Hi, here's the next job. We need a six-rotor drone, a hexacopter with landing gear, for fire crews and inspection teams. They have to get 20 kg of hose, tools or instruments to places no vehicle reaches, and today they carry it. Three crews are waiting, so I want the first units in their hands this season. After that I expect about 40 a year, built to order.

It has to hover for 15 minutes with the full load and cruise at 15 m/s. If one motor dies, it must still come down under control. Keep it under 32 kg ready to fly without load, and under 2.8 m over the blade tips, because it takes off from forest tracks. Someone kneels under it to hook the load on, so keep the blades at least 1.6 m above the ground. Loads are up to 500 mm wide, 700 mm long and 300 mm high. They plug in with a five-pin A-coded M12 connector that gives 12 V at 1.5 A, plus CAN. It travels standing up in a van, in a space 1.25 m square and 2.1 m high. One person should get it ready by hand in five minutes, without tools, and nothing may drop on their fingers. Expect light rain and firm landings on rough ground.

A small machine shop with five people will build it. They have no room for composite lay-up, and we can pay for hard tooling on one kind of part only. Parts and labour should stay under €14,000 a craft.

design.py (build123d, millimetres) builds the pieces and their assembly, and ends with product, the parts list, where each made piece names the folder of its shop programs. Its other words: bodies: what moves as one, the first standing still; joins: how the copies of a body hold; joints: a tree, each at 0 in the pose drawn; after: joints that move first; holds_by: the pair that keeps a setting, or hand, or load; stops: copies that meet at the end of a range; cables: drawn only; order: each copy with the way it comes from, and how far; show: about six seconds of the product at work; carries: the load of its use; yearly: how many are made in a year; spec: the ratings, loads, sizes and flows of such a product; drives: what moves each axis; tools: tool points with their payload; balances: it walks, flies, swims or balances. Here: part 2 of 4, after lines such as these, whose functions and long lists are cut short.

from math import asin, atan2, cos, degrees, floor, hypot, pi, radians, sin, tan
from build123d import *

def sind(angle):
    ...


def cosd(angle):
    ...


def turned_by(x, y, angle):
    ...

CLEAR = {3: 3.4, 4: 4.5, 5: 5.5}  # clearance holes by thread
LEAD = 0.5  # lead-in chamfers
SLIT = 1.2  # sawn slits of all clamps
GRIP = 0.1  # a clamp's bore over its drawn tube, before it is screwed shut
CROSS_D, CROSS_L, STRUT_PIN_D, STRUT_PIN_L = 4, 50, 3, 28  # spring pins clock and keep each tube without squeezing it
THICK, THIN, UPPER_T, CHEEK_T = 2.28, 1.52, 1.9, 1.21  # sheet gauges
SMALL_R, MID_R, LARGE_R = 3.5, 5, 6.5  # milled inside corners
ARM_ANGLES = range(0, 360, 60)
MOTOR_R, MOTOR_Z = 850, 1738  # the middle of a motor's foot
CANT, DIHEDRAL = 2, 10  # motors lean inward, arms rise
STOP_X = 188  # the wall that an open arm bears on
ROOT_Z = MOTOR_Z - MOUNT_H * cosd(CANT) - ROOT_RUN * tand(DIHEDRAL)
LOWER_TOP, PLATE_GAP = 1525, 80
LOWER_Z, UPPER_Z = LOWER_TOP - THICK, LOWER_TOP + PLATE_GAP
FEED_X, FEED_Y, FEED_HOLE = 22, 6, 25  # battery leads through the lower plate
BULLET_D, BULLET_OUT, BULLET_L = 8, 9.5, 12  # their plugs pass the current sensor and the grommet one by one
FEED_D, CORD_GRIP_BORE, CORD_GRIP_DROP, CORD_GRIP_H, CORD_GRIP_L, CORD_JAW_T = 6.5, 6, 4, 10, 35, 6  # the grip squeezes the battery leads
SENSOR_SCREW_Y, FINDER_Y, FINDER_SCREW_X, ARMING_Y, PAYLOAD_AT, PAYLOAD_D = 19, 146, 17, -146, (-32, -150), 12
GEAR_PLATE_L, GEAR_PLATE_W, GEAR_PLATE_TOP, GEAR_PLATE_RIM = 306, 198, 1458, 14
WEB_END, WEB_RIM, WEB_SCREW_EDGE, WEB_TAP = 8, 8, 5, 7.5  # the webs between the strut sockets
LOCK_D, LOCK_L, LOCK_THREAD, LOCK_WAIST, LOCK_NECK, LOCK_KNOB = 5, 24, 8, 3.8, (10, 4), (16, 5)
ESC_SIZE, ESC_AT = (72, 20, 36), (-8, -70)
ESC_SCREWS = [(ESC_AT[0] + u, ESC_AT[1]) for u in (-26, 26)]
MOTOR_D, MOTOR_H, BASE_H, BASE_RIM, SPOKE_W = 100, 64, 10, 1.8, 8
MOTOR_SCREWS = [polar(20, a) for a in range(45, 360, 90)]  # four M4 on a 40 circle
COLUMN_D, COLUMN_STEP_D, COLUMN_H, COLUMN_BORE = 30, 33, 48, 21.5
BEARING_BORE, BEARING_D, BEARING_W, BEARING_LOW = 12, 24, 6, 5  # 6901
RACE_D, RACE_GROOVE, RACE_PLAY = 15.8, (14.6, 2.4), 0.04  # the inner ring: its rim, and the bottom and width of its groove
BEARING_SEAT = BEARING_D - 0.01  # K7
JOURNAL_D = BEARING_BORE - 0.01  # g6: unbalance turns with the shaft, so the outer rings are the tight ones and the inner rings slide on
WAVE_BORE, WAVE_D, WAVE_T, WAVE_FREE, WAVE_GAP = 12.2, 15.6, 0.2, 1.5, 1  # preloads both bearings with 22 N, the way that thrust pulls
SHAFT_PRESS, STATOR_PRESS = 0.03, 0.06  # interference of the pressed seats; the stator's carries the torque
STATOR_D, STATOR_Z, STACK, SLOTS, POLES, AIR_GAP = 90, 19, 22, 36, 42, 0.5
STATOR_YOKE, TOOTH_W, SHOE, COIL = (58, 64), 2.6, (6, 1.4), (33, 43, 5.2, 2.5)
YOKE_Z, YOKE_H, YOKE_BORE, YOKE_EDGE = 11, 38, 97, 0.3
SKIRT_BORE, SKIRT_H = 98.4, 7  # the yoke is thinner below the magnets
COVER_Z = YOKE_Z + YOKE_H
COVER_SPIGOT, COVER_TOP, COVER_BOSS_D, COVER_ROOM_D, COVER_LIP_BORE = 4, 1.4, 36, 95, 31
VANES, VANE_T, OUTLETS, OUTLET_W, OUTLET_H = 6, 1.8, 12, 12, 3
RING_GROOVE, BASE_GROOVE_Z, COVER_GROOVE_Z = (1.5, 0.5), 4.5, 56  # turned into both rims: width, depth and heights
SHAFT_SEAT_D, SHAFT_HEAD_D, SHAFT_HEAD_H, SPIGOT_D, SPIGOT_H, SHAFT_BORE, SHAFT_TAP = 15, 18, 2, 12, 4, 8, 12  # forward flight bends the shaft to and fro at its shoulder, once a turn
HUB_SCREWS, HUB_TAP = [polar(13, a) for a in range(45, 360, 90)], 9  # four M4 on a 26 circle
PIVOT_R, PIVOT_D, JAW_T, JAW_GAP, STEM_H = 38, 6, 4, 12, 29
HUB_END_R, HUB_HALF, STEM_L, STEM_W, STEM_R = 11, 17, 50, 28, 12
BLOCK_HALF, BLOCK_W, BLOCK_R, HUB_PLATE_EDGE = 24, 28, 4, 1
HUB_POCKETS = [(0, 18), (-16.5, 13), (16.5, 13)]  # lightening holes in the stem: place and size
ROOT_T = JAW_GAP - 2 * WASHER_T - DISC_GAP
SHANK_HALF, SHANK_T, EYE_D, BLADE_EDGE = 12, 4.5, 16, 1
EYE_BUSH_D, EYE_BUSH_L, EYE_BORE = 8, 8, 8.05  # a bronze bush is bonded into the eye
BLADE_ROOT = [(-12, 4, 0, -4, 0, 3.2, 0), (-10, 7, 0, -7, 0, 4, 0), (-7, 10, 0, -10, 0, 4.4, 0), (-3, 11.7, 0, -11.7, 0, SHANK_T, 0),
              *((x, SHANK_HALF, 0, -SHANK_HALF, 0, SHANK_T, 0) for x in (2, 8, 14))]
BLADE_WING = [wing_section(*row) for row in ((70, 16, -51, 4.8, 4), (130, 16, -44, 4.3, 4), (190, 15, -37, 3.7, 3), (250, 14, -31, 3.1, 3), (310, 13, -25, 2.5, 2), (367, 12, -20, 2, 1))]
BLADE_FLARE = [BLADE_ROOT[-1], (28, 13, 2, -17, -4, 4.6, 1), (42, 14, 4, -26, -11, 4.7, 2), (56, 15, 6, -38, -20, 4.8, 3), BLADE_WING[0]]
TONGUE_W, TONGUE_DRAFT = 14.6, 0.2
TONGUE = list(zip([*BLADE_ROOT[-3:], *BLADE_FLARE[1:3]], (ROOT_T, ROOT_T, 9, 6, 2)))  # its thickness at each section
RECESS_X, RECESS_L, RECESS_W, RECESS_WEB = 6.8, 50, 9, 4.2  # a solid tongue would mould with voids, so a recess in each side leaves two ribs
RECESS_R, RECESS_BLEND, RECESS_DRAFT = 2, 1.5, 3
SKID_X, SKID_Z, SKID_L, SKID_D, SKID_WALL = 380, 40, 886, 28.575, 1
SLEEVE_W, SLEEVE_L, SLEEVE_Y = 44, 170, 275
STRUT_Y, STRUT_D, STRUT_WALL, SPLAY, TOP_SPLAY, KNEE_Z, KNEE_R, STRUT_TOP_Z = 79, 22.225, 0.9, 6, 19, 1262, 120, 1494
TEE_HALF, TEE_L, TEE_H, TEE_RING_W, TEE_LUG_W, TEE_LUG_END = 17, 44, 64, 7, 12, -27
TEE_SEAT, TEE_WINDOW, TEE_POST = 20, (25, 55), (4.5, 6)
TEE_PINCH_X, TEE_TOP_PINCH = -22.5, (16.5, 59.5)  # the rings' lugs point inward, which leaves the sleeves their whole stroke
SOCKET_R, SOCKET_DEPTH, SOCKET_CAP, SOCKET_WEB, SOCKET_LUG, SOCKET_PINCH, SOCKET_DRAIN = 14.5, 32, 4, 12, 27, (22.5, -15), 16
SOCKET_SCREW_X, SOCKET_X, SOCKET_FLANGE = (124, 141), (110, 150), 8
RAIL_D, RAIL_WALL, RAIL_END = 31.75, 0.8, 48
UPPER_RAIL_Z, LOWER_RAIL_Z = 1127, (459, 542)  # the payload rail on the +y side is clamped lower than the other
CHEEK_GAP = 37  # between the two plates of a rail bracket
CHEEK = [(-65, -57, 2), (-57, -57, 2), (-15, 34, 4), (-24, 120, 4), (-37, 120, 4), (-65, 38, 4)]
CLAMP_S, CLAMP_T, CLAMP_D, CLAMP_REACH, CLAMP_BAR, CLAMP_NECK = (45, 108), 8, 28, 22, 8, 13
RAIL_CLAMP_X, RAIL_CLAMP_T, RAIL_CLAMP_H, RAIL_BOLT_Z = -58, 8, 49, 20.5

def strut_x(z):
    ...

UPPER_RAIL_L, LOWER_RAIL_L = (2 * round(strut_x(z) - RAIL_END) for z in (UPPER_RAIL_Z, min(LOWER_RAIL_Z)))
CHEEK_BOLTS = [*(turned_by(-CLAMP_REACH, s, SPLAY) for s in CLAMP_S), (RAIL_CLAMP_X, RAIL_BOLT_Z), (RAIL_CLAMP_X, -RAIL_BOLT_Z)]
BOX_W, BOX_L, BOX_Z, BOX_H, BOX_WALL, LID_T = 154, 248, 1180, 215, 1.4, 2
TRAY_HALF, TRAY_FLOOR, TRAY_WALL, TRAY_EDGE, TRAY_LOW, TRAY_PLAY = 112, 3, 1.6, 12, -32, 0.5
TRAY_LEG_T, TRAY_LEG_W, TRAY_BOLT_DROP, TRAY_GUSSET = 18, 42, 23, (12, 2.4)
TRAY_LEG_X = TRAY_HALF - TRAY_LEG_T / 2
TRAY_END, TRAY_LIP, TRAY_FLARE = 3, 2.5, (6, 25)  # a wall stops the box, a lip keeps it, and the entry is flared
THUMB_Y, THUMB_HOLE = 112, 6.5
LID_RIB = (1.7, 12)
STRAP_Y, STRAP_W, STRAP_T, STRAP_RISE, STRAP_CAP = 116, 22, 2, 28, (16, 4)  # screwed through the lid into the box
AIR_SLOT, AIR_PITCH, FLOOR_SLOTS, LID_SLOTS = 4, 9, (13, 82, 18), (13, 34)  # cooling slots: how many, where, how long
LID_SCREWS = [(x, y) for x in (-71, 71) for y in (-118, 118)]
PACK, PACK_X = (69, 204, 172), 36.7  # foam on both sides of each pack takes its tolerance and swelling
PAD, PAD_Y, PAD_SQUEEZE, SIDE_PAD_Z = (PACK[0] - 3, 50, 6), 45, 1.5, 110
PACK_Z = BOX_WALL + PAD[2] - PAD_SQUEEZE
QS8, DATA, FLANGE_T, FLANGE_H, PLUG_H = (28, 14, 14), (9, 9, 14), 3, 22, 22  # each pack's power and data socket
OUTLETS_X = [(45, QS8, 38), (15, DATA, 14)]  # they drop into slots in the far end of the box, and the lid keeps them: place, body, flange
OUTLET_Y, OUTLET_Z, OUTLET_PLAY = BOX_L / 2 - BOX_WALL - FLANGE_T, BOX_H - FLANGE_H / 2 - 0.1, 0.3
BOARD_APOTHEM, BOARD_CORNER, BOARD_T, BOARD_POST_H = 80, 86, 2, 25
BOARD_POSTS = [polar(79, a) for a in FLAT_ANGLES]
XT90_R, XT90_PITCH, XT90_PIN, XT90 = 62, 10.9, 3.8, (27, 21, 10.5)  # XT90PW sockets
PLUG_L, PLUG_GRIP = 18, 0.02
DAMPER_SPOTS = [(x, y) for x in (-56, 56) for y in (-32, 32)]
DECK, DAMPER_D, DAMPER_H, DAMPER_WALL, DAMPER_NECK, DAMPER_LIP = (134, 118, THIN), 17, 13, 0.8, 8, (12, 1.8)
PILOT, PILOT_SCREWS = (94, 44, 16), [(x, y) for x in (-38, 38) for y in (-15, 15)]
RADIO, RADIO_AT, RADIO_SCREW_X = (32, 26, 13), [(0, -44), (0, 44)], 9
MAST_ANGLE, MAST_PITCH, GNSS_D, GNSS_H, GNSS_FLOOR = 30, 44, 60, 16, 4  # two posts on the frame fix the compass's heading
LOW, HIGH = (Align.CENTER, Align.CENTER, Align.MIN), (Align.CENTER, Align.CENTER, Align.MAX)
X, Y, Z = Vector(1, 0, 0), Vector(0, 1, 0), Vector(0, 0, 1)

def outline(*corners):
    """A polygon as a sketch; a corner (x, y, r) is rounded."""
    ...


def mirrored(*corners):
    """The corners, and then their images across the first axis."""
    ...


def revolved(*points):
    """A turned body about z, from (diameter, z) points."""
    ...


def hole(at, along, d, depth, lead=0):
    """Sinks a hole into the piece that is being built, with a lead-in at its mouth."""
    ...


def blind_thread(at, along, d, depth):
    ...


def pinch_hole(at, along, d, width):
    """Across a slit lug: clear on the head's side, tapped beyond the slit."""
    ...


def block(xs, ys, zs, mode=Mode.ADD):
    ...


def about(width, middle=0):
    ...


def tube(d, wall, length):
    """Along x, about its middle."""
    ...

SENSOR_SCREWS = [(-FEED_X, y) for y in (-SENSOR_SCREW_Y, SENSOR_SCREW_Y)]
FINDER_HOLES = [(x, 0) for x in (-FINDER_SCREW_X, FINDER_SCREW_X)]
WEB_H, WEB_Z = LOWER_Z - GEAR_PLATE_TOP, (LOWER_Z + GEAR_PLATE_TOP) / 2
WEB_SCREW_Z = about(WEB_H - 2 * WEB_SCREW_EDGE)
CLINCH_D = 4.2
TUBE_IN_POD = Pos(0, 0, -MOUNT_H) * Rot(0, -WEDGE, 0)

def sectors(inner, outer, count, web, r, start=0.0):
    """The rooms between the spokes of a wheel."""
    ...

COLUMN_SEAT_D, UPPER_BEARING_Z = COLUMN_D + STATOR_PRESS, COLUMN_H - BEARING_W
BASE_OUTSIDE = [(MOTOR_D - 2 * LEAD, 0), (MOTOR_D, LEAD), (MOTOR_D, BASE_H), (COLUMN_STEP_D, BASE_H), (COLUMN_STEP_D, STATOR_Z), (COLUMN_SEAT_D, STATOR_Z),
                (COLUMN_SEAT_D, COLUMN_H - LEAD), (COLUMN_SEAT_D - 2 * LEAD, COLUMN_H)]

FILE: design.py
BASE_INSIDE = [(BEARING_SEAT + 2 * LEAD, COLUMN_H), (BEARING_SEAT, COLUMN_H - LEAD), (BEARING_SEAT, UPPER_BEARING_Z), (COLUMN_BORE, UPPER_BEARING_Z),
               (COLUMN_BORE, BEARING_LOW + BEARING_W), (BEARING_SEAT, BEARING_LOW + BEARING_W), (BEARING_SEAT, LEAD), (BEARING_SEAT + 2 * LEAD, 0)]


def base_windows():
    return sectors(COLUMN_STEP_D + 1, MOTOR_D - 2 * BASE_RIM, len(MOTOR_SCREWS), SPOKE_W, SMALL_R, 45)


def ring_groove(z):
    width, depth = RING_GROOVE
    return make_ring(MOTOR_D - 2 * depth, MOTOR_D + 1, width, z)


def make_motor_base():
    with BuildPart() as base:
        add(revolved(*BASE_OUTSIDE, *BASE_INSIDE))
        add(ring_groove(BASE_GROOVE_Z), mode=Mode.SUBTRACT)
        extrude(base_windows(), amount=BASE_H, mode=Mode.SUBTRACT)
        for x, y in MOTOR_SCREWS:
            hole((x, y, 0), Z, 4, BASE_H)
    return base.part


COVER_LOW, COVER_SPIGOT_D = COVER_Z - COVER_SPIGOT, YOKE_BORE - 0.04
COVER_OUTSIDE = [(COVER_SPIGOT_D - 2 * 0.3, COVER_LOW), (COVER_SPIGOT_D, COVER_LOW + 0.3), (COVER_SPIGOT_D, COVER_Z), (MOTOR_D, COVER_Z), (MOTOR_D, MOTOR_H - 1), (MOTOR_D - 2, MOTOR_H)]
COVER_INSIDE = [(SHAFT_HEAD_D + 0.4, MOTOR_H), (SHAFT_HEAD_D + 0.4, MOTOR_H - SHAFT_HEAD_H), (SHAFT_SEAT_D, MOTOR_H - SHAFT_HEAD_H), (SHAFT_SEAT_D, COVER_Z),
                (COVER_LIP_BORE, COVER_Z), (COVER_LIP_BORE, COVER_LOW)]
OUTLET_ANGLES = [(k + 0.5) * 360 / OUTLETS for k in range(OUTLETS)]


def cover_rooms():
    return sectors(COVER_BOSS_D, COVER_ROOM_D, VANES, VANE_T, SMALL_R)


def make_motor_cover():
    """Its vanes throw the air out at the seam, and its lip keeps water off the upper bearing."""
    with BuildPart() as cover:
        add(revolved(*COVER_OUTSIDE, *COVER_INSIDE))
        add(ring_groove(COVER_GROOVE_Z), mode=Mode.SUBTRACT)
        extrude(cover_rooms().moved(Pos(0, 0, COVER_LOW)), amount=MOTOR_H - COVER_TOP - COVER_LOW, mode=Mode.SUBTRACT)
        with BuildSketch(Plane.XY.offset(COVER_LOW)):
            with PolarLocations(MOTOR_D / 2, OUTLETS, OUTLET_ANGLES[0]):
                Rectangle(12, OUTLET_W)
        extrude(amount=COVER_SPIGOT + OUTLET_H, mode=Mode.SUBTRACT)
        for x, y in HUB_SCREWS:
            blind_thread((x, y, MOTOR_H), -Z, 4, HUB_TAP)
    return cover.part


def make_motor_yoke():
    with BuildPart() as yoke:
        Cylinder(MOTOR_D / 2, YOKE_H, align=LOW)
        Cylinder(YOKE_BORE / 2, YOKE_H, align=LOW, mode=Mode.SUBTRACT)
        hole((0, 0, 0), Z, SKIRT_BORE, SKIRT_H)
        chamfer([edge for edge in yoke.edges().filter_by(GeomType.CIRCLE) if abs(edge.radius - SKIRT_BORE / 2) > 0.01], YOKE_EDGE)
    return yoke.part


SHAFT_PRESS_D, SHAFT_TOP, SHAFT_SHOULDER = SHAFT_SEAT_D + SHAFT_PRESS, MOTOR_H + SPIGOT_H, COLUMN_H + WAVE_GAP
SHAFT_LOWER = [(JOURNAL_D - 2 * LEAD, BEARING_LOW), (JOURNAL_D, BEARING_LOW + LEAD), (JOURNAL_D, SHAFT_SHOULDER), (SHAFT_PRESS_D - 2 * LEAD, SHAFT_SHOULDER), (SHAFT_PRESS_D, SHAFT_SHOULDER + LEAD),
               (SHAFT_PRESS_D, MOTOR_H - SHAFT_HEAD_H), (SHAFT_HEAD_D, MOTOR_H - SHAFT_HEAD_H)]
SHAFT_UPPER = [(SHAFT_HEAD_D, MOTOR_H - 0.2), (SPIGOT_D - 0.04, MOTOR_H - 0.2), (SPIGOT_D - 0.04, SHAFT_TOP - LEAD), (SPIGOT_D - 0.04 - 2 * LEAD, SHAFT_TOP)]
SHAFT_HOLLOW = 44


def make_motor_shaft():
    """Thrust pulls the cover against its head; the spigot on top centres the propeller. The thread-locked screw clamps its washer on the shaft's foot, and carries no torque."""
    with BuildPart() as shaft:
        add(revolved((0, BEARING_LOW), *SHAFT_LOWER, *SHAFT_UPPER, (0, SHAFT_TOP)))
        hole((0, 0, SHAFT_TOP), -Z, SHAFT_BORE, SHAFT_HOLLOW)
        blind_thread((0, 0, BEARING_LOW), Z, 5, SHAFT_TAP)
    return shaft.part


def make_stator():
    with BuildPart() as stator:
        with BuildSketch():
            Circle(STATOR_YOKE[1] / 2)
            with PolarLocations(STATOR_D / 2, SLOTS):
                Rectangle(20, TOOTH_W, align=(Align.MAX, Align.CENTER))
                Rectangle(SHOE[1], SHOE[0], align=(Align.MAX, Align.CENTER))
            Circle(STATOR_D / 2 - 0.01, mode=Mode.INTERSECT)
            add(sectors(COLUMN_D + 6, STATOR_YOKE[0], 6, 3, 2), mode=Mode.SUBTRACT)
            Circle(COLUMN_D / 2, mode=Mode.SUBTRACT)
        extrude(amount=STACK)
    return stator.part


def make_winding():
    """A coil on each tooth, joined by the phase ring under them."""
    r0, r1, width, head = COIL
    with BuildPart() as coil:
        with BuildSketch(Plane.YZ.offset(r0)):
            with Locations((0, STACK / 2)):
                Rectangle(width, STACK + 2 * head)
                Rectangle(TOOTH_W, STACK, mode=Mode.SUBTRACT)
        extrude(amount=r1 - r0)
    with BuildPart() as winding:
        with PolarLocations(0, SLOTS):
            add(coil.part)
        add(revolved((2 * r0 + 2, -head - 1.5), (2 * r1 - 6, -head - 1.5), (2 * r1 - 6, 0.5 - head), (2 * r0 + 2, 0.5 - head)))
    return winding.part


def make_magnet_ring():
    """The magnets stand in a comb, whose height sets them off from the cover's spigot."""
    outer, inner = YOKE_BORE - 0.06, STATOR_D + 2 * AIR_GAP
    with BuildPart() as ring:
        with BuildSketch():
            Circle(outer / 2)
            Circle(inner / 2, mode=Mode.SUBTRACT)
            with PolarLocations(outer / 2, POLES):
                Rectangle(10, 1.2, mode=Mode.SUBTRACT)
        extrude(amount=STACK)
        add(revolved((inner + 2, STACK), (outer, STACK), (outer, COVER_LOW - STATOR_Z), (inner + 2, COVER_LOW - STATOR_Z)))
    return ring.part


# ================================================================ propeller
def hub_outline():
    """A lens: two long arcs that run into the round ends."""
    flank = (PIVOT_R**2 + HUB_HALF**2 - HUB_END_R**2 - 2 * HUB_END_R * (HUB_HALF - HUB_END_R)) / (2 * (HUB_HALF - HUB_END_R)) + HUB_END_R
    angle = degrees(asin(PIVOT_R / (flank - HUB_END_R)))
    x, y = PIVOT_R + HUB_END_R * sind(angle), HUB_END_R * cosd(angle)
    with BuildSketch() as lens:
        with BuildLine():
            for s in (1, -1):
                ThreePointArc((-x, s * y), (0, s * HUB_HALF), (x, s * y))
                ThreePointArc((s * x, y), (s * (PIVOT_R + HUB_END_R), 0), (s * x, -y))
        make_face()
    return lens.sketch


def hub_holes(z, depth):
    for x, y in HUB_SCREWS:
        hole((x, y, z), -Z, CLEAR[4], depth)
    for x in (PIVOT_R, -PIVOT_R):
        hole((x, 0, z), -Z, PIVOT_D, depth)


HUB_H, HUB_SEAT = STEM_H + JAW_T + JAW_GAP, SPIGOT_H + 1


def make_propeller_hub():
    with BuildPart() as hub:
        with BuildSketch():
            RectangleRounded(STEM_L, STEM_W, STEM_R)
        extrude(amount=STEM_H)
        extrude(hub_outline().moved(Pos(0, 0, STEM_H)), amount=JAW_T)
        with BuildSketch(Plane.XY.offset(STEM_H + JAW_T)):
            RectangleRounded(2 * BLOCK_HALF, BLOCK_W, BLOCK_R)
        extrude(amount=JAW_GAP)
        for x, d in HUB_POCKETS:
            hole((x, 0, HUB_H), -Z, d, HUB_H - HUB_SEAT)
        hole((0, 0, 0), Z, SPIGOT_D, HUB_SEAT, LEAD)
        hub_holes(HUB_H, HUB_H)
    return hub.part


def make_hub_plate():
    with BuildPart() as plate:
        extrude(hub_outline(), amount=JAW_T)
        chamfer(plate.faces().sort_by(Axis.Z)[-1].edges(), HUB_PLATE_EDGE)
        hub_holes(JAW_T, JAW_T)
    return plate.part


def blade_point(row, t, side, hand):
    """On a section, t of the way from the leading to the trailing edge; side 1 is the back, -1 the face, 0 the mean line."""
    x, y0, z0, y1, z1, thick, camber = row
    foil = min(max((x - BLADE_ROOT[-1][0]) / 40, 0), 1)  # the oval shank turns into an aerofoil
    arch = 4 * t * (1 - t)
    swell = (1 - foil) * (1 - (2 * t - 1) ** 4) + foil * 6.75 * t * (1 - t) ** 2 * 0.6 + foil * arch * 0.43
    return Vector(x, hand * (y0 + (y1 - y0) * t), z0 + (z1 - z0) * t + camber * arch + side * (BLADE_EDGE + (thick - BLADE_EDGE) * swell) / 2)


def blade_section(row, hand):
    steps = [k / 10 for k in range(11)]
    back, face = ([blade_point(row, t, side, hand) for t in steps] for side in (1, -1))
    return Face(Wire([Edge.make_spline(back, parameters=steps), Edge.make_line(back[-1], face[-1]), Edge.make_spline(face[::-1], parameters=steps), Edge.make_line(face[0], back[0])]))


def tongue_section(row, thick):
    """Drafted both ways from the blade's mean line."""
    front, back = (blade_point(row, (row[1] - y) / (row[1] - row[3]), 0, 1) for y in (TONGUE_W / 2, -TONGUE_W / 2))
    up, down = (Vector(0, -TONGUE_DRAFT, z) for z in (thick / 2, -thick / 2))
    return Face(Wire.make_polygon([front, front + up, back - down, back, back - up, front + down]))


def tongue_recess():
    with BuildPart() as recess:
        with BuildSketch(Plane.XY.offset(RECESS_WEB / 2)), Locations((RECESS_X, 0)):
            RectangleRounded(RECESS_L, RECESS_W, RECESS_R, align=(Align.MIN, Align.CENTER))
        extrude(amount=ROOT_T / 2, taper=-RECESS_DRAFT)
        fillet(recess.faces().sort_by(Axis.Z)[0].edges(), RECESS_BLEND)
    return recess.part


def blade_moulding(hand):
    """About its pivot."""
    with BuildPart() as blade:
        loft([tongue_section(row, thick) for row, thick in TONGUE], ruled=True)
        for turn in (0, 180):
            with Locations(Rot(turn, 0, 0)), Locations((0, 0, 1)):
                Cone(EYE_D / 2 + 0.2, EYE_D / 2, ROOT_T / 2 - 1, align=LOW)
            add(Rot(turn, 0, 0) * tongue_recess(), mode=Mode.SUBTRACT)
        for rows in (BLADE_ROOT, BLADE_FLARE, BLADE_WING):
            loft([blade_section(row, 1) for row in rows])
        hole((0, 0, ROOT_T / 2), -Z, EYE_BORE, ROOT_T, LEAD)
        if hand < 0:
            mirror(about=Plane.XZ, mode=Mode.REPLACE)
    return blade.part


def make_blade_ccw():
    return blade_moulding(1)


def make_blade_cw():
    return blade_moulding(-1)


# ================================================================ landing gear
STRUT_FOOT = (SKID_X - TEE_SEAT * sind(SPLAY), SKID_Z + TEE_SEAT * cosd(SPLAY))
STRUT_TOP = (strut_x(STRUT_TOP_Z), STRUT_TOP_Z)


def strut_holes():
    """For the pin in its socket, and for those of the clamps at all three heights of the rails."""
    return [on_socket(0, SOCKET_PINCH[1]), *((strut_x(z) - s * sind(SPLAY), z + s * cosd(SPLAY)) for z in (UPPER_RAIL_Z, *LOWER_RAIL_Z) for s in CLAMP_S)]


def make_strut():
    with BuildPart() as strut:
        with BuildLine(Plane.XZ) as path:
            FilletPolyline(STRUT_FOOT, (strut_x(KNEE_Z), KNEE_Z), STRUT_TOP, radius=KNEE_R)
        with BuildSketch(Plane((STRUT_FOOT[0], 0, STRUT_FOOT[1]), z_dir=(-sind(SPLAY), 0, cosd(SPLAY)))):
            Circle(STRUT_D / 2)
            Circle(STRUT_D / 2 - STRUT_WALL, mode=Mode.SUBTRACT)
        sweep(path=path.wire())
        for x, z in strut_holes():
            hole((x, STRUT_D, z), -Y, STRUT_PIN_D, 2 * STRUT_D)
    return strut.part


def on_socket(out, along):
    """Across and along the strut from its top end, as (x, z)."""
    x, z = turned_by(out, along, TOP_SPLAY)
    return STRUT_TOP[0] + x, STRUT_TOP[1] + z


SOCKET_FRAME = Pos(STRUT_TOP[0], 0, STRUT_TOP[1]) * Rot(0, -TOP_SPLAY, 0)


def socket_side():
    x0, x1 = SOCKET_X
    with BuildSketch() as side:
        add(outline((x0, GEAR_PLATE_TOP), (x1 + 10, GEAR_PLATE_TOP), on_socket(-SOCKET_R, -SOCKET_DEPTH), on_socket(SOCKET_LUG, -SOCKET_DEPTH), on_socket(SOCKET_LUG, SOCKET_CAP),
                    (*on_socket(-SOCKET_R, SOCKET_CAP), MID_R), (x1, LOWER_Z), (x0, LOWER_Z)))
        with Locations(((x0 + x1) / 2, (GEAR_PLATE_TOP + LOWER_Z) / 2)):
            RectangleRounded(x1 - x0 - 7, LOWER_Z - GEAR_PLATE_TOP - 2 * SOCKET_FLANGE, MID_R, mode=Mode.SUBTRACT)
    return side.sketch


def socket_section():
    with BuildSketch() as section:
        Circle(SOCKET_R)
        Rectangle(SOCKET_R, 2 * SOCKET_R, align=(Align.MAX, Align.CENTER))
        Rectangle(SOCKET_LUG, SOCKET_WEB, align=(Align.MIN, Align.CENTER))
        fillet([v for v in section.vertices() if 1 < v.X < SOCKET_R], LARGE_R)
    return section.sketch


def make_strut_socket():
    """In the body's frame: a web between the lower plate and the gear plate, and a slit cup for the strut."""
    with BuildPart() as socket:
        with BuildSketch(Plane.XZ):
            add(socket_side())
        extrude(amount=SOCKET_WEB / 2, both=True)
        with BuildSketch(SOCKET_FRAME * Pos(0, 0, SOCKET_CAP)):
            add(socket_section())
        extrude(amount=-SOCKET_CAP - SOCKET_DEPTH)
        axis, (x, z) = Vector(-sind(TOP_SPLAY), 0, cosd(TOP_SPLAY)), on_socket(0, -SOCKET_DEPTH)
        hole((x, 0, z), axis, STRUT_D + GRIP, SOCKET_DEPTH, LEAD)
        hole((x, 0, z), axis, SOCKET_DRAIN, SOCKET_DEPTH + SOCKET_CAP + 1)
        with Locations(SOCKET_FRAME):
            block((0, SOCKET_LUG + 1), about(SLIT), (-SOCKET_DEPTH - 1, SOCKET_CAP + 1), Mode.SUBTRACT)
        x, z = on_socket(*SOCKET_PINCH)
        pinch_hole((x, 0, z), -Y, 4, SOCKET_WEB)
        for x in SOCKET_SCREW_X:
            hole((x, 0, GEAR_PLATE_TOP), Z, 4, PLATE_GAP)
        for z in WEB_SCREW_Z:
            blind_thread((SOCKET_X[0], 0, WEB_Z + z), X, 4, WEB_TAP)
        x, z = strut_holes()[0]
        hole((x, SOCKET_R, z), -Y, STRUT_PIN_D, 2 * SOCKET_R)
    return socket.part


def tee_section():
    with BuildSketch() as section:
        Circle(TEE_HALF)
        Rectangle(2 * TEE_HALF, TEE_H, align=(Align.CENTER, Align.MIN))
        Rectangle(-TEE_LUG_END, TEE_LUG_W, align=(Align.MAX, Align.CENTER))
        fillet([v for v in section.vertices() if abs(abs(v.Y) - TEE_LUG_W / 2) < 0.01 and v.X > TEE_LUG_END + 1], SMALL_R)
        with Locations((0, sum(TEE_WINDOW) / 2)):
            RectangleRounded(2 * (TEE_HALF - TEE_POST[0]), TEE_WINDOW[1] - TEE_WINDOW[0], SMALL_R, mode=Mode.SUBTRACT)
    return section.sketch


def tee_side_cuts():
    """The gap between the two rings, and the side window."""
    with BuildSketch() as cuts:
        with Locations((0, TEE_HALF)):
            RectangleRounded(TEE_L - 2 * TEE_RING_W, 52, SMALL_R, align=(Align.CENTER, Align.MAX))
        with Locations((0, sum(TEE_WINDOW) / 2)):
            RectangleRounded(TEE_L - 2 * TEE_POST[1], TEE_WINDOW[1] - TEE_WINDOW[0], SMALL_R)
    return cuts.sketch


TEE_RING_Y = (TEE_L - TEE_RING_W) / 2


def make_skid_tee():
    """Two slit rings on the skid, and a cage with a slit top for the strut; z runs up the strut."""
    with BuildPart() as tee:
        with BuildSketch(Plane.XZ):
            add(tee_section())
        extrude(amount=TEE_L / 2, both=True)
        with BuildSketch(Plane.YZ):
            add(tee_side_cuts())
        extrude(amount=1 - TEE_LUG_END, both=True, mode=Mode.SUBTRACT)
        hole((0, TEE_L / 2, 0), -Y, SKID_D + GRIP, TEE_L, LEAD)
        hole((0, 0, TEE_H), -Z, STRUT_D + GRIP, TEE_H - TEE_SEAT, LEAD)
        block((TEE_LUG_END, 0), about(TEE_L), about(SLIT), Mode.SUBTRACT)
        block(about(SLIT), (0, TEE_L / 2), (TEE_WINDOW[1] - 5, TEE_H), Mode.SUBTRACT)
        for y in (TEE_RING_Y, -TEE_RING_Y):
            pinch_hole((TEE_PINCH_X, y, 0), Z, 3, TEE_LUG_W)
        pinch_hole((0, *TEE_TOP_PINCH), -X, 3, 2 * TEE_HALF)
    return tee.part


def make_skid():
    return tube(SKID_D, SKID_WALL, SKID_L)


SLEEVE_BORE = SKID_D + 0.1


def make_skid_sleeve():
    with BuildPart() as sleeve:
        with BuildSketch(Plane.YZ):
            Ellipse(SLEEVE_W / 2, SKID_Z)
            Circle(SLEEVE_BORE / 2, mode=Mode.SUBTRACT)
        extrude(amount=SLEEVE_L / 2, both=True)
    return sleeve.part


def make_upper_rail():
    return tube(RAIL_D, RAIL_WALL, UPPER_RAIL_L)


def make_lower_rail():
    return tube(RAIL_D, RAIL_WALL, LOWER_RAIL_L)


def make_bracket_plate():
    """About the place where the rail's axis meets the strut's."""
    with BuildPart() as plate:
        with BuildSketch():
            add(outline(*CHEEK))
            with Locations(*CHEEK_BOLTS):
                Circle(CLEAR[3] / 2, mode=Mode.SUBTRACT)
        extrude(amount=CHEEK_T)
    return plate.part


def strut_clamp_outline():
    with BuildSketch() as face:
        Circle(CLAMP_D / 2)
        Rectangle(CLAMP_REACH, CLAMP_NECK, align=(Align.MAX, Align.CENTER))
        with Locations((-CLAMP_REACH, 0)):
            Rectangle(CLAMP_BAR, CHEEK_GAP)
        fillet([v for v in face.vertices() if abs(abs(v.Y) - CLAMP_NECK / 2) < 0.01], 2.5)
    return face.sketch


def make_strut_clamp():
    """A pin sets it on the strut; the bolt through the bracket's plates draws its slit shut."""
    with BuildPart() as clamp:
        extrude(strut_clamp_outline(), amount=CLAMP_T / 2, both=True)
        hole((0, 0, CLAMP_T / 2), -Z, STRUT_D + GRIP, CLAMP_T, LEAD)
        hole((-CLAMP_REACH, CHEEK_GAP / 2, 0), -Y, CLEAR[3], CHEEK_GAP)
        hole((0, CLAMP_D / 2, 0), -Y, STRUT_PIN_D, CLAMP_D)
        block((-CLAMP_REACH - CLAMP_BAR, 0), about(SLIT), about(CLAMP_T), Mode.SUBTRACT)
    return clamp.part


def make_rail_clamp():
    with BuildPart() as clamp:
        with BuildSketch():
            RectangleRounded(RAIL_CLAMP_H, CHEEK_GAP, 1)
        extrude(amount=RAIL_CLAMP_T / 2, both=True)
        hole((0, 0, RAIL_CLAMP_T / 2), -Z, RAIL_D + GRIP, RAIL_CLAMP_T, LEAD)
        for x in (RAIL_BOLT_Z, -RAIL_BOLT_Z):
            hole((x, CHEEK_GAP / 2, 0), -Y, CLEAR[3], CHEEK_GAP)
        block((-RAIL_CLAMP_H, 0), about(SLIT), about(RAIL_CLAMP_T), Mode.SUBTRACT)
    return clamp.part


# ================================================================ battery
TRAY_RAIL_Z = UPPER_RAIL_Z - BOX_Z
TRAY_BOLT_Z = TRAY_RAIL_Z - TRAY_BOLT_DROP

def make_battery_tray():
    """Its floor lies on z = 0, between two hollow beams with raised edges; four slit legs grip the rails."""
    edge, inside, (flare, run) = BOX_W / 2 + TRAY_PLAY, BOX_L / 2 + TRAY_PLAY, TRAY_FLARE
    end = inside + TRAY_END
    beam = [(edge, TRAY_LOW), (edge, TRAY_EDGE - 2), (edge + 2, TRAY_EDGE), (edge + 12, TRAY_EDGE), (TRAY_HALF, -2), (TRAY_HALF, TRAY_LOW)]
    room = [(edge + TRAY_WALL, TRAY_LOW), (edge + TRAY_WALL, TRAY_EDGE - 3), (edge + 11, TRAY_EDGE - TRAY_WALL), (TRAY_HALF - TRAY_WALL, -3.2), (TRAY_HALF - TRAY_WALL, TRAY_LOW)]
    with BuildPart() as tray:
        for corners, length, mode in ((beam, 2 * end, Mode.ADD), (room, 2 * (end - TRAY_WALL), Mode.SUBTRACT)):
            with BuildSketch(Plane.XZ):
                Polygon(*corners, align=None)
            extrude(amount=length / 2, both=True, mode=mode)
        block((edge + 1, edge + flare + 2), (-end, run + 3 - end), (-TRAY_FLOOR, TRAY_EDGE - 1.5))
        with BuildSketch():  # the flared entry
            Polygon((edge, run - end), (edge, -end), (edge + flare, -end), align=None)
        extrude(amount=TRAY_EDGE, mode=Mode.SUBTRACT)
        for y in (STRUT_Y, -STRUT_Y):
            with BuildSketch(Plane.YZ.offset(TRAY_LEG_X)):
                add(outline((y - TRAY_LEG_W / 2, TRAY_LOW + 3), (y - TRAY_LEG_W / 2, TRAY_BOLT_Z - 6, 2), (y + TRAY_LEG_W / 2, TRAY_BOLT_Z - 6, 2), (y + TRAY_LEG_W / 2, TRAY_LOW + 3)))
            extrude(amount=TRAY_LEG_T / 2, both=True)
            with BuildSketch(Plane.YZ.offset(TRAY_HALF)):  # each leg spreads into the beam's outer wall
                with Locations((y, TRAY_LOW)):
                    Polygon(*[(u, z) for z, u in mirrored((0, TRAY_LEG_W / 2 + TRAY_GUSSET[0]), (TRAY_RAIL_Z - TRAY_LOW, TRAY_LEG_W / 2))], align=None)
            extrude(amount=TRAY_GUSSET[1], dir=-X)
            for side in about(TRAY_LEG_W - 2.4, y):  # webs from the leg up into the beam
                with BuildSketch(Plane.XZ.offset(-side)):
                    Polygon(*room, align=None)
                extrude(amount=1.2, both=True)
            hole((TRAY_HALF, y, TRAY_RAIL_Z), -X, RAIL_D + 0.2, TRAY_LEG_T + 3)
            hole((TRAY_LEG_X, y + TRAY_LEG_W / 2, TRAY_BOLT_Z), -Y, CLEAR[4], TRAY_LEG_W)
            block(about(TRAY_LEG_T, TRAY_LEG_X), about(2, y), (TRAY_BOLT_Z - 6, TRAY_RAIL_Z), Mode.SUBTRACT)
        mirror(about=Plane.YZ)
        with BuildSketch():
            Rectangle(2 * edge, 2 * end)
            with GridLocations(0, 100, 1, 2):
                RectangleRounded(2 * edge - 30, 84, 12, mode=Mode.SUBTRACT)
            with GridLocations(0, 2 * THUMB_Y, 1, 2):
                Circle(THUMB_HOLE / 2, mode=Mode.SUBTRACT)
        extrude(amount=-TRAY_FLOOR)
        block(about(2 * edge), (inside, end), (0, TRAY_EDGE - 2))
        with BuildSketch(Plane.YZ):  # the box rides over this lip, and drops behind it with its inserts over the thumb screws
            Polygon((-end, 0), (-inside, 0), (-inside, TRAY_LIP), (-inside - 1, TRAY_LIP), align=None)
        extrude(amount=edge, both=True)
        for y in (-96, 0, 96):
            block(about(2 * edge), about(2.4, y), (-TRAY_FLOOR - 12, -TRAY_FLOOR))
    return tray.part


def make_battery_box():
    """Two bays, with a seam down each end between them. Air comes in through the floor and leaves through the lid."""
    with BuildPart() as box:
        with BuildSketch():
            RectangleRounded(BOX_W, BOX_L, 3)
        extrude(amount=BOX_H)
        with BuildSketch(Plane.XY.offset(BOX_WALL)):
            RectangleRounded(BOX_W - 2 * BOX_WALL, BOX_L - 2 * BOX_WALL, 2)
            with GridLocations(0, BOX_L, 1, 2):
                Rectangle(6, 7, mode=Mode.SUBTRACT)
        extrude(amount=BOX_H, mode=Mode.SUBTRACT)
        for s in (1, -1):
            block(about(2), (s * (BOX_L / 2 - 1.5), s * BOX_L / 2), (0, BOX_H), Mode.SUBTRACT)
            for x in (PACK_X, -PACK_X):  # ribs that locate the packs
                block(about(BOX_WALL, x), (s * (PACK[1] / 2 + 0.5), s * (BOX_L / 2 - 1)), (1, 100))
        block(about(1.6), about(PACK[1] - 30), (1, 40))
        with Locations(*[(0, y, 0) for y in (THUMB_Y, -THUMB_Y)]):
            Cylinder(7, 12, align=LOW)
        with Locations(*[(x, y, BOX_H) for x, y in LID_SCREWS]):
            Box(10, 10, 12, align=HIGH)
        block(about(BOX_W - 2 * BOX_WALL), (OUTLET_Y - 2.5, OUTLET_Y + FLANGE_T), (BOX_H - FLANGE_H - 2.5, BOX_H))
        for s in (1, -1):  # the strap's bosses
            block(about(11), (s * (STRAP_Y - 5.5), s * (BOX_L / 2 - 1.5)), (BOX_H - 16, BOX_H))
            hole((0, s * STRAP_Y, BOX_H), -Z, 5, 10)
        for s in (1, -1):
            for x, (width, height, _), flange in OUTLETS_X:
                block(about(flange + OUTLET_PLAY, s * x), (OUTLET_Y - OUTLET_PLAY, OUTLET_Y + FLANGE_T), (OUTLET_Z - FLANGE_H / 2, BOX_H), Mode.SUBTRACT)
                block(about(width + 2 * OUTLET_PLAY, s * x), (OUTLET_Y - 3, BOX_L / 2), (OUTLET_Z - height / 2 - OUTLET_PLAY, BOX_H), Mode.SUBTRACT)
        count, y, length = FLOOR_SLOTS
        with BuildSketch():
            with GridLocations(AIR_PITCH, 2 * y, count, 2):
                SlotOverall(length, AIR_SLOT, rotation=90)
            Rectangle(AIR_PITCH, BOX_L, mode=Mode.SUBTRACT)
        extrude(amount=BOX_WALL, mode=Mode.SUBTRACT)
        for y in (THUMB_Y, -THUMB_Y):
            hole((0, y, 0), Z, 6, 12)
        for x, y in LID_SCREWS:
            hole((x, y, BOX_H), -Z, 4, 8)
    return box.part


PAD_SPOTS = [(x, y) for x in (PACK_X, -PACK_X) for y in (PAD_Y, -PAD_Y)]
LID_REACH = BOX_H - PACK_Z - PACK[2] - PAD[2] + PAD_SQUEEZE


def make_battery_lid():
    """Four hollow feet press the packs down through their pads."""
    with BuildPart() as lid:
        with BuildSketch():
            RectangleRounded(BOX_W, BOX_L, 3)
        extrude(amount=LID_T)
        chamfer(lid.faces().sort_by(Axis.Z)[-1].edges(), 1)
        with BuildSketch():
            with Locations(*PAD_SPOTS):
                RectangleRounded(PAD[0] - 14, PAD[1] - 14, 6)
                RectangleRounded(PAD[0] - 17, PAD[1] - 17, 4.5, mode=Mode.SUBTRACT)
        extrude(amount=-LID_REACH)
        (rib, deep), inside = LID_RIB, BOX_W / 2 - BOX_WALL - 0.4
        for s in (1, -1):  # the ribs along its sides centre it
            block((s * inside, s * (inside - rib)), about(BOX_L - 30), (-deep, 0))
            block(about(2 * inside), about(rib, s * PAD_Y), (-deep, 0))
            hole((0, s * STRAP_Y, 0), Z, CLEAR[4], LID_T)
        with BuildSketch():
            with GridLocations(AIR_PITCH, 0, LID_SLOTS[0], 1):
                SlotOverall(LID_SLOTS[1], AIR_SLOT, rotation=90)
        extrude(amount=LID_T, mode=Mode.SUBTRACT)
        for x, y in LID_SCREWS:
            hole((x, y, 0), Z, CLEAR[3], LID_T)
    return lid.part


def make_battery_pad():
    with BuildPart() as pad:
        with BuildSketch():
            RectangleRounded(*PAD[:2], 5)
        extrude(amount=PAD[2])
    return pad.part


# ================================================================ board and deck
XT90_PINS = [turned_by(XT90_R, y, a) for a in ARM_ANGLES for y in about(XT90_PITCH)]
FEEDS = [(x, y) for x in (-FEED_X, FEED_X) for y in (FEED_Y, -FEED_Y)]


def board_outline():
    with BuildSketch() as face:
        RegularPolygon(BOARD_APOTHEM, 6, major_radius=False, rotation=30)
        RegularPolygon(BOARD_CORNER, 6, major_radius=False, mode=Mode.INTERSECT)
    return face.sketch


def make_distribution_board():
    with BuildPart() as board:
        extrude(board_outline(), amount=BOARD_T)
        for d, spots in ((3.2, BOARD_POSTS), (XT90_PIN, XT90_PINS), (BULLET_OUT + 0.1, FEEDS)):
            for x, y in spots:
                hole((x, y, 0), Z, d, BOARD_T)
    return board.part


RADIO_SCREWS = [(x + dx, y) for x, y in RADIO_AT for dx in (-RADIO_SCREW_X, RADIO_SCREW_X)]


def make_avionics_deck():
    with BuildPart() as deck:
        with BuildSketch():
            RectangleRounded(*DECK[:2], 28)
            for d, spots in ((DAMPER_NECK, DAMPER_SPOTS), (CLEAR[3], [*PILOT_SCREWS, *RADIO_SCREWS])):
                with Locations(*spots):
                    Circle(d / 2, mode=Mode.SUBTRACT)
            SlotOverall(60, 26, mode=Mode.SUBTRACT)
            with GridLocations(64, 78, 2, 2):
                Circle(11, mode=Mode.SUBTRACT)
        extrude(amount=DECK[2])
    return deck.part


# ================================================================ bought parts
CAP_HEAD = {3: (5.5, 2.5), 4: (7, 3), 5: (8.5, 4)}  # ISO 4762: head, key
BUTTON_HEAD = {3: (5.7, 1.65, 2), 4: (7.6, 2.2, 2.5), 5: (9.5, 2.75, 3)}  # ISO 7380: head, height, key
LOCKNUT = {3: (5.5, 2.4, 4), 4: (7, 3.2, 5), 5: (8, 4.7, 6.2), 6: (10, 5.2, 7)}  # ISO 10511: flats, hexagon, height
WASHER_M4 = (4.3, 9, 0.8)  # ISO 7089
SPRING_PIN = {3: (0.3, 0.6, 0.36), 4: (0.5, 0.6, 0.48)}  # ISO 13337: wall, taper, slot as fitted


def key_socket(z, flats, depth):
    with BuildSketch(Plane.XY.offset(z)) as hexagon:
        RegularPolygon(flats / 2, 6, major_radius=False)
    extrude(hexagon.sketch, amount=-depth, mode=Mode.SUBTRACT)


def shank(d, length):
    return [(0, -length), (0.76 * d, -length), (d, 0.12 * d - length), (d, 0)]


def make_cap_screw(d, length):
    head, key = CAP_HEAD[d]
    with BuildPart() as screw:
        add(revolved(*shank(d, length), (head, 0), (head, 0.9 * d), (head - 0.2 * d, d), (0, d)))
        key_socket(d, key, 0.55 * d)
    return screw.part


def make_button_screw(d, length):
    head, height, key = BUTTON_HEAD[d]
    with BuildPart() as screw:
        add(revolved(*shank(d, length), (head, 0), (head, 0.15 * height), (0.85 * head, 0.55 * height), (0.5 * head, height), (0, height)))
        key_socket(height, key, 0.6 * height)
    return screw.part


def make_locknut(d):
    flats, hexagon, height = LOCKNUT[d]
    with BuildPart() as nut:
        with BuildSketch():
            RegularPolygon(flats / 2, 6, major_radius=False)
        extrude(amount=hexagon)
        with Locations((0, 0, hexagon)):
            Cone(0.47 * flats, 0.4 * flats, height - hexagon, align=LOW)
        hole((0, 0, 0), Z, d, height)
    return nut.part


def make_ring(bore, outside, height, z=0.0):
    """Washers, inserts and spacers."""
    return revolved((bore, z), (outside, z), (outside, z + height), (bore, z + height))


def make_disc_spring(d, bore, thick, height):
    """On its outer edge."""
    return revolved((d, 0), (d, thick), (bore, height), (bore, height - thick))


def make_wave_washer():
    """Unloaded, about its middle; three waves."""
    rise, middle = (WAVE_FREE - WAVE_T) / 2, (WAVE_D + WAVE_BORE) / 4
    with BuildPart() as wave:
        for angle in range(0, 121, 15):
            with BuildSketch(Rot(0, 0, angle) * Plane.XZ.location):
                with Locations((middle, rise * cosd(3 * angle))):
                    Rectangle((WAVE_D - WAVE_BORE) / 2, WAVE_T)
        loft(ruled=True)
    with BuildPart() as washer:
        with PolarLocations(0, 3):
            add(wave.part)
    return washer.part


def make_spring_pin(d, length):
    """From z = 0 down; its slot faces -y, and is turned into the line of the load."""
    wall, taper, slot = SPRING_PIN[d]
    with BuildPart() as pin:
        with Locations((0, 0, -length / 2)):
            Cylinder(d / 2, length)
            chamfer(pin.edges().filter_by(GeomType.CIRCLE), taper, 0.5 * wall)
            Cylinder(d / 2 - wall, length, mode=Mode.SUBTRACT)
        with Locations((0, -d / 2, -length / 2)):
            Box(slot, d, length, mode=Mode.SUBTRACT)
    return pin.part


def make_lock_screw():
    """Its thread is short, and its waist takes the retainer."""
    (neck, low), (knob, high) = LOCK_NECK, LOCK_KNOB
    with BuildPart() as screw:
        add(revolved(*shank(LOCK_D, LOCK_L)[:3], (LOCK_D, LOCK_THREAD - LOCK_L), (LOCK_WAIST, LOCK_THREAD - LOCK_L), (LOCK_WAIST, 0), (neck, 0), (neck, low),
                     (knob - 1, low), (knob, low + 0.5), (knob, low + high - 0.5), (knob - 1, low + high), (0, low + high)))
        with Locations((0, 0, low + high / 2)), PolarLocations(knob / 2, 20):
            Box(0.6, 0.6, high, rotation=(0, 0, 45), mode=Mode.SUBTRACT)
        key_socket(low + high, 4, 4)
    return screw.part


def make_battery_strap():
    """Along y, on z = 0, with a cap at each end."""
    (cap, high), end = STRAP_CAP, STRAP_Y - STRAP_CAP[0] / 2
    with BuildPart() as strap:
        with BuildSketch(Plane.YZ):
            with BuildLine():
                for z in (1, 1 + STRAP_T):
                    Spline((-end, z), (0, z + STRAP_RISE), (end, z), tangents=((1, 0), (1, 0)))
                for y in (-end, end):
                    Line((y, 1), (y, 1 + STRAP_T))
            make_face()
        extrude(amount=STRAP_W / 2 - 1, both=True)
        with BuildSketch():
            with GridLocations(0, 2 * STRAP_Y, 1, 2):
                Rectangle(STRAP_W, cap - 2)
                Circle(CLEAR[4] / 2, mode=Mode.SUBTRACT)
            with GridLocations(0, 2 * end + 1, 1, 2):
                Rectangle(STRAP_W, 1)
        extrude(amount=high)
    return strap.part


def make_feed_socket():
    """About the board's underside."""
    return revolved((BULLET_D, 0), (BULLET_OUT, 0), (BULLET_OUT, BOARD_T), (BULLET_OUT + 1.5, BOARD_T), (BULLET_OUT + 1.5, BOARD_T + 1), (BULLET_OUT, BOARD_T + 1), (BULLET_OUT, BULLET_L + 1), (BULLET_D, BULLET_L + 1))


def make_feed_plug():
    pin = BULLET_D + 2 * PLUG_GRIP
    return revolved((0, -2), (FEED_D, -2), (FEED_D, -10), (BULLET_D, -10), (BULLET_D, -2), (BULLET_OUT, -2), (BULLET_OUT, 0), (pin, 0), (pin, BULLET_L - 1), (pin - 2, BULLET_L), (0, BULLET_L))


def make_payload_socket():
    """About the panel's back; the plug comes from +z."""
    return revolved((0, -10), (11, -10), (11, -2), (16, -2), (16, 0), (PAYLOAD_D, 0), (PAYLOAD_D, 11), (9, 11), (9, 4), (0, 4))


def make_payload_nut():
    with BuildPart() as nut:
        with BuildSketch():
            RegularPolygon(7.5, 6, major_radius=False)
            Circle(PAYLOAD_D / 2, mode=Mode.SUBTRACT)
        extrude(amount=3)
    return nut.part


def make_rail_plug():
    """About the tube's end; its four ribs stand over the bore."""
    bore, deep = RAIL_D - 2 * RAIL_WALL, 13
    with BuildPart() as plug:
        Cylinder(RAIL_D / 2, 4, align=LOW)
        fillet(plug.faces().sort_by(Axis.Z)[-1].edges(), 1.6)
        add(make_ring(bore - 5.6, bore - 2.4, deep, -deep))
        for k in range(4):
            add(make_ring(bore - 3, bore + 0.08, 0.9, -2.8 * (k + 1)))
    return plug.part


def make_inner_ring():
    (bottom, width), middle = RACE_GROOVE, BEARING_W / 2
    low, high = about(width, middle)
    return revolved((BEARING_BORE, 0), (RACE_D, 0), (RACE_D, low), (bottom, low), (bottom, high), (RACE_D, high), (RACE_D, BEARING_W), (BEARING_BORE, BEARING_W))


def make_outer_ring():
    seal, balls, (low, high) = RACE_D + 0.5, RACE_GROOVE[0] + RACE_PLAY, about(RACE_GROOVE[1] - RACE_PLAY, BEARING_W / 2)
    return revolved((seal, 0), (BEARING_D - 0.6, 0), (BEARING_D, 0.3), (BEARING_D, BEARING_W - 0.3), (BEARING_D - 0.6, BEARING_W), (seal, BEARING_W), (seal, high), (balls, high), (balls, low), (seal, low))


def make_clinch_nut():
    return revolved((3, -0.9), (CLINCH_D, -0.9), (CLINCH_D, 0), (6.3, 0), (6.3, 1.5), (3, 1.5))


def make_shoulder_screw():
    """ISO 7379 6 x 20, about the end of its shoulder."""
    length = 2 * JAW_T + JAW_GAP
    with BuildPart() as screw:
        add(revolved(*shank(5, 9.5)[:3], (5, -2.4), (3.9, -2.4), (3.9, 0), (PIVOT_D - 0.4, 0), (PIVOT_D - 0.02, 0.2), (PIVOT_D - 0.02, length), (10, length), (10, length + 4.1), (9.2, length + 4.5), (0, length + 4.5)))
        key_socket(length + 4.5, 3, 2.4)
    return screw.part


def make_thumb_screw():
    with BuildPart() as screw:
        add(revolved(*shank(5, 12), (10, 0), (10, 7.5), (19, 7.5), (20, 8), (20, 11), (19, 11.5), (0, 11.5)))
        with Locations((0, 0, 9.5)), PolarLocations(10, 24):
            Box(0.6, 0.6, 4, rotation=(0, 0, 45), mode=Mode.SUBTRACT)
    return screw.part


PANEL_PUSH_BUTTON_BARREL = 12  # barrel thread, major diameter
PANEL_PUSH_BUTTON_HEAD = 14  # head diameter
PANEL_PUSH_BUTTON_HEAD_H = 1.5  # head height
PANEL_PUSH_BUTTON_BUTTON = 9  # button diameter
PANEL_PUSH_BUTTON_RAISE = 0.3  # how far the button stands above the head
PANEL_PUSH_BUTTON_TRAVEL = 1.5  # button travel
PANEL_PUSH_BUTTON_THREAD_L = 12  # threaded length behind the panel's front
PANEL_PUSH_BUTTON_DEPTH = 18  # depth behind the panel's front, without the tabs
PANEL_PUSH_BUTTON_TABS = [[-2.5, 0], [2.5, 0]]  # tabs' places, x and y
PANEL_PUSH_BUTTON_TAB_L = 5  # tab length
PANEL_PUSH_BUTTON_NUT = 14  # nut across flats
PANEL_PUSH_BUTTON_PANEL = 2  # panel thickness for which the nut is drawn
PANEL_PUSH_BUTTON_RING = []  # diameter of the light ring, on lit sizes


def make_panel_push_button_body():
    with BuildPart() as body:
        with Locations((0, 0, PANEL_PUSH_BUTTON_HEAD_H / 2)):
            Cylinder(PANEL_PUSH_BUTTON_HEAD / 2, PANEL_PUSH_BUTTON_HEAD_H)
        chamfer(body.edges().sort_by(Axis.Z)[-1], 0.8)
        with Locations((0, 0, -PANEL_PUSH_BUTTON_THREAD_L / 2)):
            Cylinder(PANEL_PUSH_BUTTON_BARREL / 2, PANEL_PUSH_BUTTON_THREAD_L)
        with Locations((0, 0, -PANEL_PUSH_BUTTON_DEPTH / 2)):
            Cylinder(PANEL_PUSH_BUTTON_BARREL / 2 - 1, PANEL_PUSH_BUTTON_DEPTH)  # plastic switch block
        with Locations(*[(x, y, -PANEL_PUSH_BUTTON_DEPTH - PANEL_PUSH_BUTTON_TAB_L / 2) for x, y in PANEL_PUSH_BUTTON_TABS]):
            Box(0.5, 2.2 if PANEL_PUSH_BUTTON_BARREL < 14 else 2.8, PANEL_PUSH_BUTTON_TAB_L)
        with Locations(*[Location((x, y, -PANEL_PUSH_BUTTON_DEPTH - PANEL_PUSH_BUTTON_TAB_L + 2), (0, 90, 0)) for x, y in PANEL_PUSH_BUTTON_TABS]):
            Cylinder(0.6, 1, mode=Mode.SUBTRACT)
        for ring in PANEL_PUSH_BUTTON_RING:  # light ring round the button
            with Locations((0, 0, PANEL_PUSH_BUTTON_HEAD_H)):
                Cylinder(ring / 2, 0.5, mode=Mode.SUBTRACT)
        with Locations((0, 0, PANEL_PUSH_BUTTON_HEAD_H - 2.6 - PANEL_PUSH_BUTTON_TRAVEL)):
            Cylinder(PANEL_PUSH_BUTTON_BUTTON / 2 + 0.1, 9, align=(Align.CENTER, Align.CENTER, Align.MIN), mode=Mode.SUBTRACT)
    return body.part


def make_panel_push_button_button():
    with BuildPart() as button:
        with Locations((0, 0, PANEL_PUSH_BUTTON_HEAD_H - 2.5)):
            Cylinder(PANEL_PUSH_BUTTON_BUTTON / 2, 2.5 + PANEL_PUSH_BUTTON_RAISE, align=(Align.CENTER, Align.CENTER, Align.MIN))
        fillet(button.edges().sort_by(Axis.Z)[-1], 0.25)
    return button.part


def make_panel_push_button_nut():
    with BuildPart() as nut:
        with BuildSketch(Plane.XY.offset(-PANEL_PUSH_BUTTON_PANEL)):
            RegularPolygon(PANEL_PUSH_BUTTON_NUT / 2, 6, major_radius=False)
            Circle(PANEL_PUSH_BUTTON_BARREL / 2 + 0.04, mode=Mode.SUBTRACT)
        extrude(amount=-3)
    return nut.part


def make_grommet():
    return revolved((19, -2), (31, -2), (31, 0), (FEED_HOLE, 0), (FEED_HOLE, THICK), (31, THICK), (31, THICK + 2), (19, THICK + 2))


def make_damper():
    """A hollow ball on z = 0, with a neck and a lip for each plate."""
    (lip, thick), top, bore = DAMPER_LIP, DAMPER_H + DECK[2], DAMPER_NECK - 3
    with BuildPart() as damper:
        with BuildSketch(Plane.XZ):
            with BuildLine():
                Polyline((lip / 2, 0), (DAMPER_NECK / 2, 0), (DAMPER_NECK / 2, -UPPER_T), (lip / 2, -UPPER_T), (DAMPER_NECK / 2, -UPPER_T - thick), (bore / 2, -UPPER_T - thick), (bore / 2, 1.2), (lip / 2, 1.2))
                ThreePointArc((lip / 2, 1.2), (DAMPER_D / 2 - DAMPER_WALL, DAMPER_H / 2), (lip / 2, DAMPER_H - 1.2))
                Polyline((lip / 2, DAMPER_H - 1.2), (bore / 2, DAMPER_H - 1.2), (bore / 2, top + thick), (DAMPER_NECK / 2, top + thick), (lip / 2, top), (DAMPER_NECK / 2, top), (DAMPER_NECK / 2, DAMPER_H), (lip / 2, DAMPER_H))
                ThreePointArc((lip / 2, DAMPER_H), (DAMPER_D / 2, DAMPER_H / 2), (lip / 2, 0))
            make_face()
        revolve(axis=Axis.Z)
    return damper.part


def case(size, screws=(), r=3):
    """A boxed unit that stands on z = 0, tapped M3 from below."""
    with BuildPart() as unit:
        with BuildSketch():
            RectangleRounded(*size[:2], r)
        extrude(amount=size[2])
        for x, y in screws:
            hole((x, y, 0), Z, 3, CASE_TAP)
    return unit.part


CASE_TAP = 7
ESC_HOLES = [(u - ESC_AT[0], 0) for u, w in ESC_SCREWS]
RADIO_HOLES = [(-RADIO_SCREW_X, 0), (RADIO_SCREW_X, 0)]
SENSOR_HOLES = [(0, y) for x, y in SENSOR_SCREWS]
FINDER, SENSOR = (42, 18, 20), (30, 46, 10)


def make_speed_controller():
    length, depth, height = ESC_SIZE
    with BuildPart() as unit:
        add(case((length, height, depth), ESC_HOLES))
        with Locations((0, -4, depth)), GridLocations(0, 4, 1, 6):  # cooling fins
            Box(length, 2, 5, align=HIGH, mode=Mode.SUBTRACT)
    return unit.part


def make_flight_controller():
    with BuildPart() as unit:
        add(case(PILOT, PILOT_SCREWS, 5))
        with BuildSketch(Plane.XY.offset(PILOT[2])):  # the damped sensor block
            RectangleRounded(38, 38, 4)
        extrude(amount=18)
        with Locations(*[(x, y, PILOT[2]) for x, y in SIGNAL_PORTS]):
            Box(9, 7, 3, align=LOW)
    return unit.part


SIGNAL_PORTS = [(38, 0), (32, 14), (-32, 14), (-38, 0), (-32, -14), (32, -14)]


def make_radio(aerial):
    with BuildPart() as unit:
        add(case(RADIO, RADIO_HOLES))
        with Locations((0, -7, RADIO[2])):
            Cylinder(4, 14, align=LOW)
            Cone(3, 2, aerial, align=LOW)
    return unit.part


def make_satellite_receiver():
    """Its lead leaves at -x, toward the deck."""
    with BuildPart() as unit:
        add(revolved((0, 0), (GNSS_D, 0), (GNSS_D, GNSS_H - 7), (GNSS_D - 8, GNSS_H - 2), (GNSS_D / 2, GNSS_H), (0, GNSS_H)))
        block((-GNSS_D / 2 - 4, -GNSS_D / 2 + 2), about(7), (1, 8))
        for x in about(MAST_PITCH):
            hole((x, 0, 0), Z, CLEAR[4], GNSS_FLOOR)
            hole((x, 0, GNSS_FLOOR), Z, 8.5, GNSS_H)
    return unit.part


def make_rangefinder():
    with BuildPart() as unit:
        add(case(FINDER, FINDER_HOLES))
        with GridLocations(12, 0, 2, 1):  # its two lenses
            Cylinder(5, 4, align=HIGH)
    return unit.part


def make_current_sensor():
    with BuildPart() as unit:
        add(case(SENSOR, SENSOR_HOLES))
        Cylinder(FEED_HOLE / 2 - 0.3, THICK + 2, align=HIGH)  # its neck lines the hole in the plate
        Cylinder(9.5, 40, mode=Mode.SUBTRACT)
    return unit.part


def xt90_key(inset):
    """The keyed section of an XT90, seen along the plug."""
    y, low, top = XT90[1] / 2 - inset, inset, XT90[2] - inset
    return outline((-y, low), (y - 2.5, low), (y, low + 2.5), (y, top - 2.5), (y - 2.5, top), (-y, top))


XT90_MOUTH = XT90[0] - 2.5


def make_arm_socket():
    with BuildPart() as socket:
        block((-2.5, XT90_MOUTH), about(XT90[1]), (0, XT90[2]))
        extrude(Plane.YZ.offset(XT90_MOUTH) * xt90_key(1), amount=-11, mode=Mode.SUBTRACT)
        with GridLocations(0, XT90_PITCH, 1, 2):
            Cylinder(XT90_PIN / 2 - 0.1, BOARD_T + 1.5, align=HIGH)
    return socket.part


def make_arm_plug():
    with BuildPart() as plug:
        extrude(Plane.YZ.offset(XT90_MOUTH) * xt90_key(0), amount=PLUG_L)
        extrude(Plane.YZ.offset(XT90_MOUTH) * xt90_key(1 - PLUG_GRIP), amount=-10)
    return plug.part


def plug_key(body, over=0.0):
    x, y = body[0] / 2 - 2 + over, body[1] / 2 - 2 + over
    return outline(*mirrored((-x, y), (x - 0.6 * y, y), (x, 0.4 * y))[::-1])


def make_pack_socket(body, flange):
    with BuildPart() as socket:
        Box(*body, align=HIGH)
        Box(flange, FLANGE_H, FLANGE_T, align=LOW)
        extrude(plug_key(body).moved(Pos(0, 0, FLANGE_T)), amount=-12, mode=Mode.SUBTRACT)
    return socket.part


def make_pack_plug(body):
    with BuildPart() as plug:
        add(case((*body[:2], PLUG_H)))
        extrude(plug_key(body, PLUG_GRIP), amount=-11)
    return plug.part


def make_battery_pack():
    return case(PACK, r=5)


# ================================================================ where things stand
def seat(at, out):
    """A screw's or nut's place: on the face at that point, its head toward out."""
    return Plane(at, z_dir=out).location


def each(frames, *spots):
    return [frame * spot for frame in frames for spot in spots]


def upon(z, spots, out=Z):
    return [seat((x, y, z), out) for x, y in spots]


def copies(piece, places):
    return [place * piece for place in places]


ARMS = [Rot(0, 0, a) for a in ARM_ANGLES]
ROOTS = each(ARMS, Pos(STOP_X, 0, ROOT_Z) * Rot(0, -DIHEDRAL, 0))
MOTORS = each(ARMS, Pos(MOTOR_R, 0, MOTOR_Z) * Rot(0, -CANT, 0))
MOUNTS = each(MOTORS, TUBE_IN_POD)
HUBS = each(MOTORS, Rot(0, 0, 90))
PIVOTS = each(HUBS, Pos(PIVOT_R, 0, 0), Rot(0, 0, 180) * Pos(PIVOT_R, 0, 0))
CLOCKWISE = [k % 2 == 0 for k in range(len(ARMS))]
SIDES = [Rot(0, 0, 0), Rot(0, 0, 180)]
LEGS = each(SIDES, Pos(0, STRUT_Y, 0), Pos(0, -STRUT_Y, 0))
TEES = each(LEGS, Pos(SKID_X, 0, SKID_Z) * Rot(0, -SPLAY, 0))
RAIL_Y = (STRUT_Y, -STRUT_Y)
RAILS = [*((UPPER_RAIL_L, y, UPPER_RAIL_Z) for y in RAIL_Y), *((LOWER_RAIL_L, y, z) for y, z in zip(RAIL_Y, LOWER_RAIL_Z))]
BRACKETS = [leg * Pos(strut_x(z), 0, z) for leg in LEGS for z in (UPPER_RAIL_Z, LOWER_RAIL_Z[leg.position.Y < 0])]
CHEEK_OUT = CHEEK_GAP / 2 + CHEEK_T
TRAY_LEGS = [Pos(x, y, BOX_Z + TRAY_BOLT_Z) for x in (TRAY_LEG_X, -TRAY_LEG_X) for y in (STRUT_Y, -STRUT_Y)]
LID_TOP = BOX_Z + BOX_H + LID_T
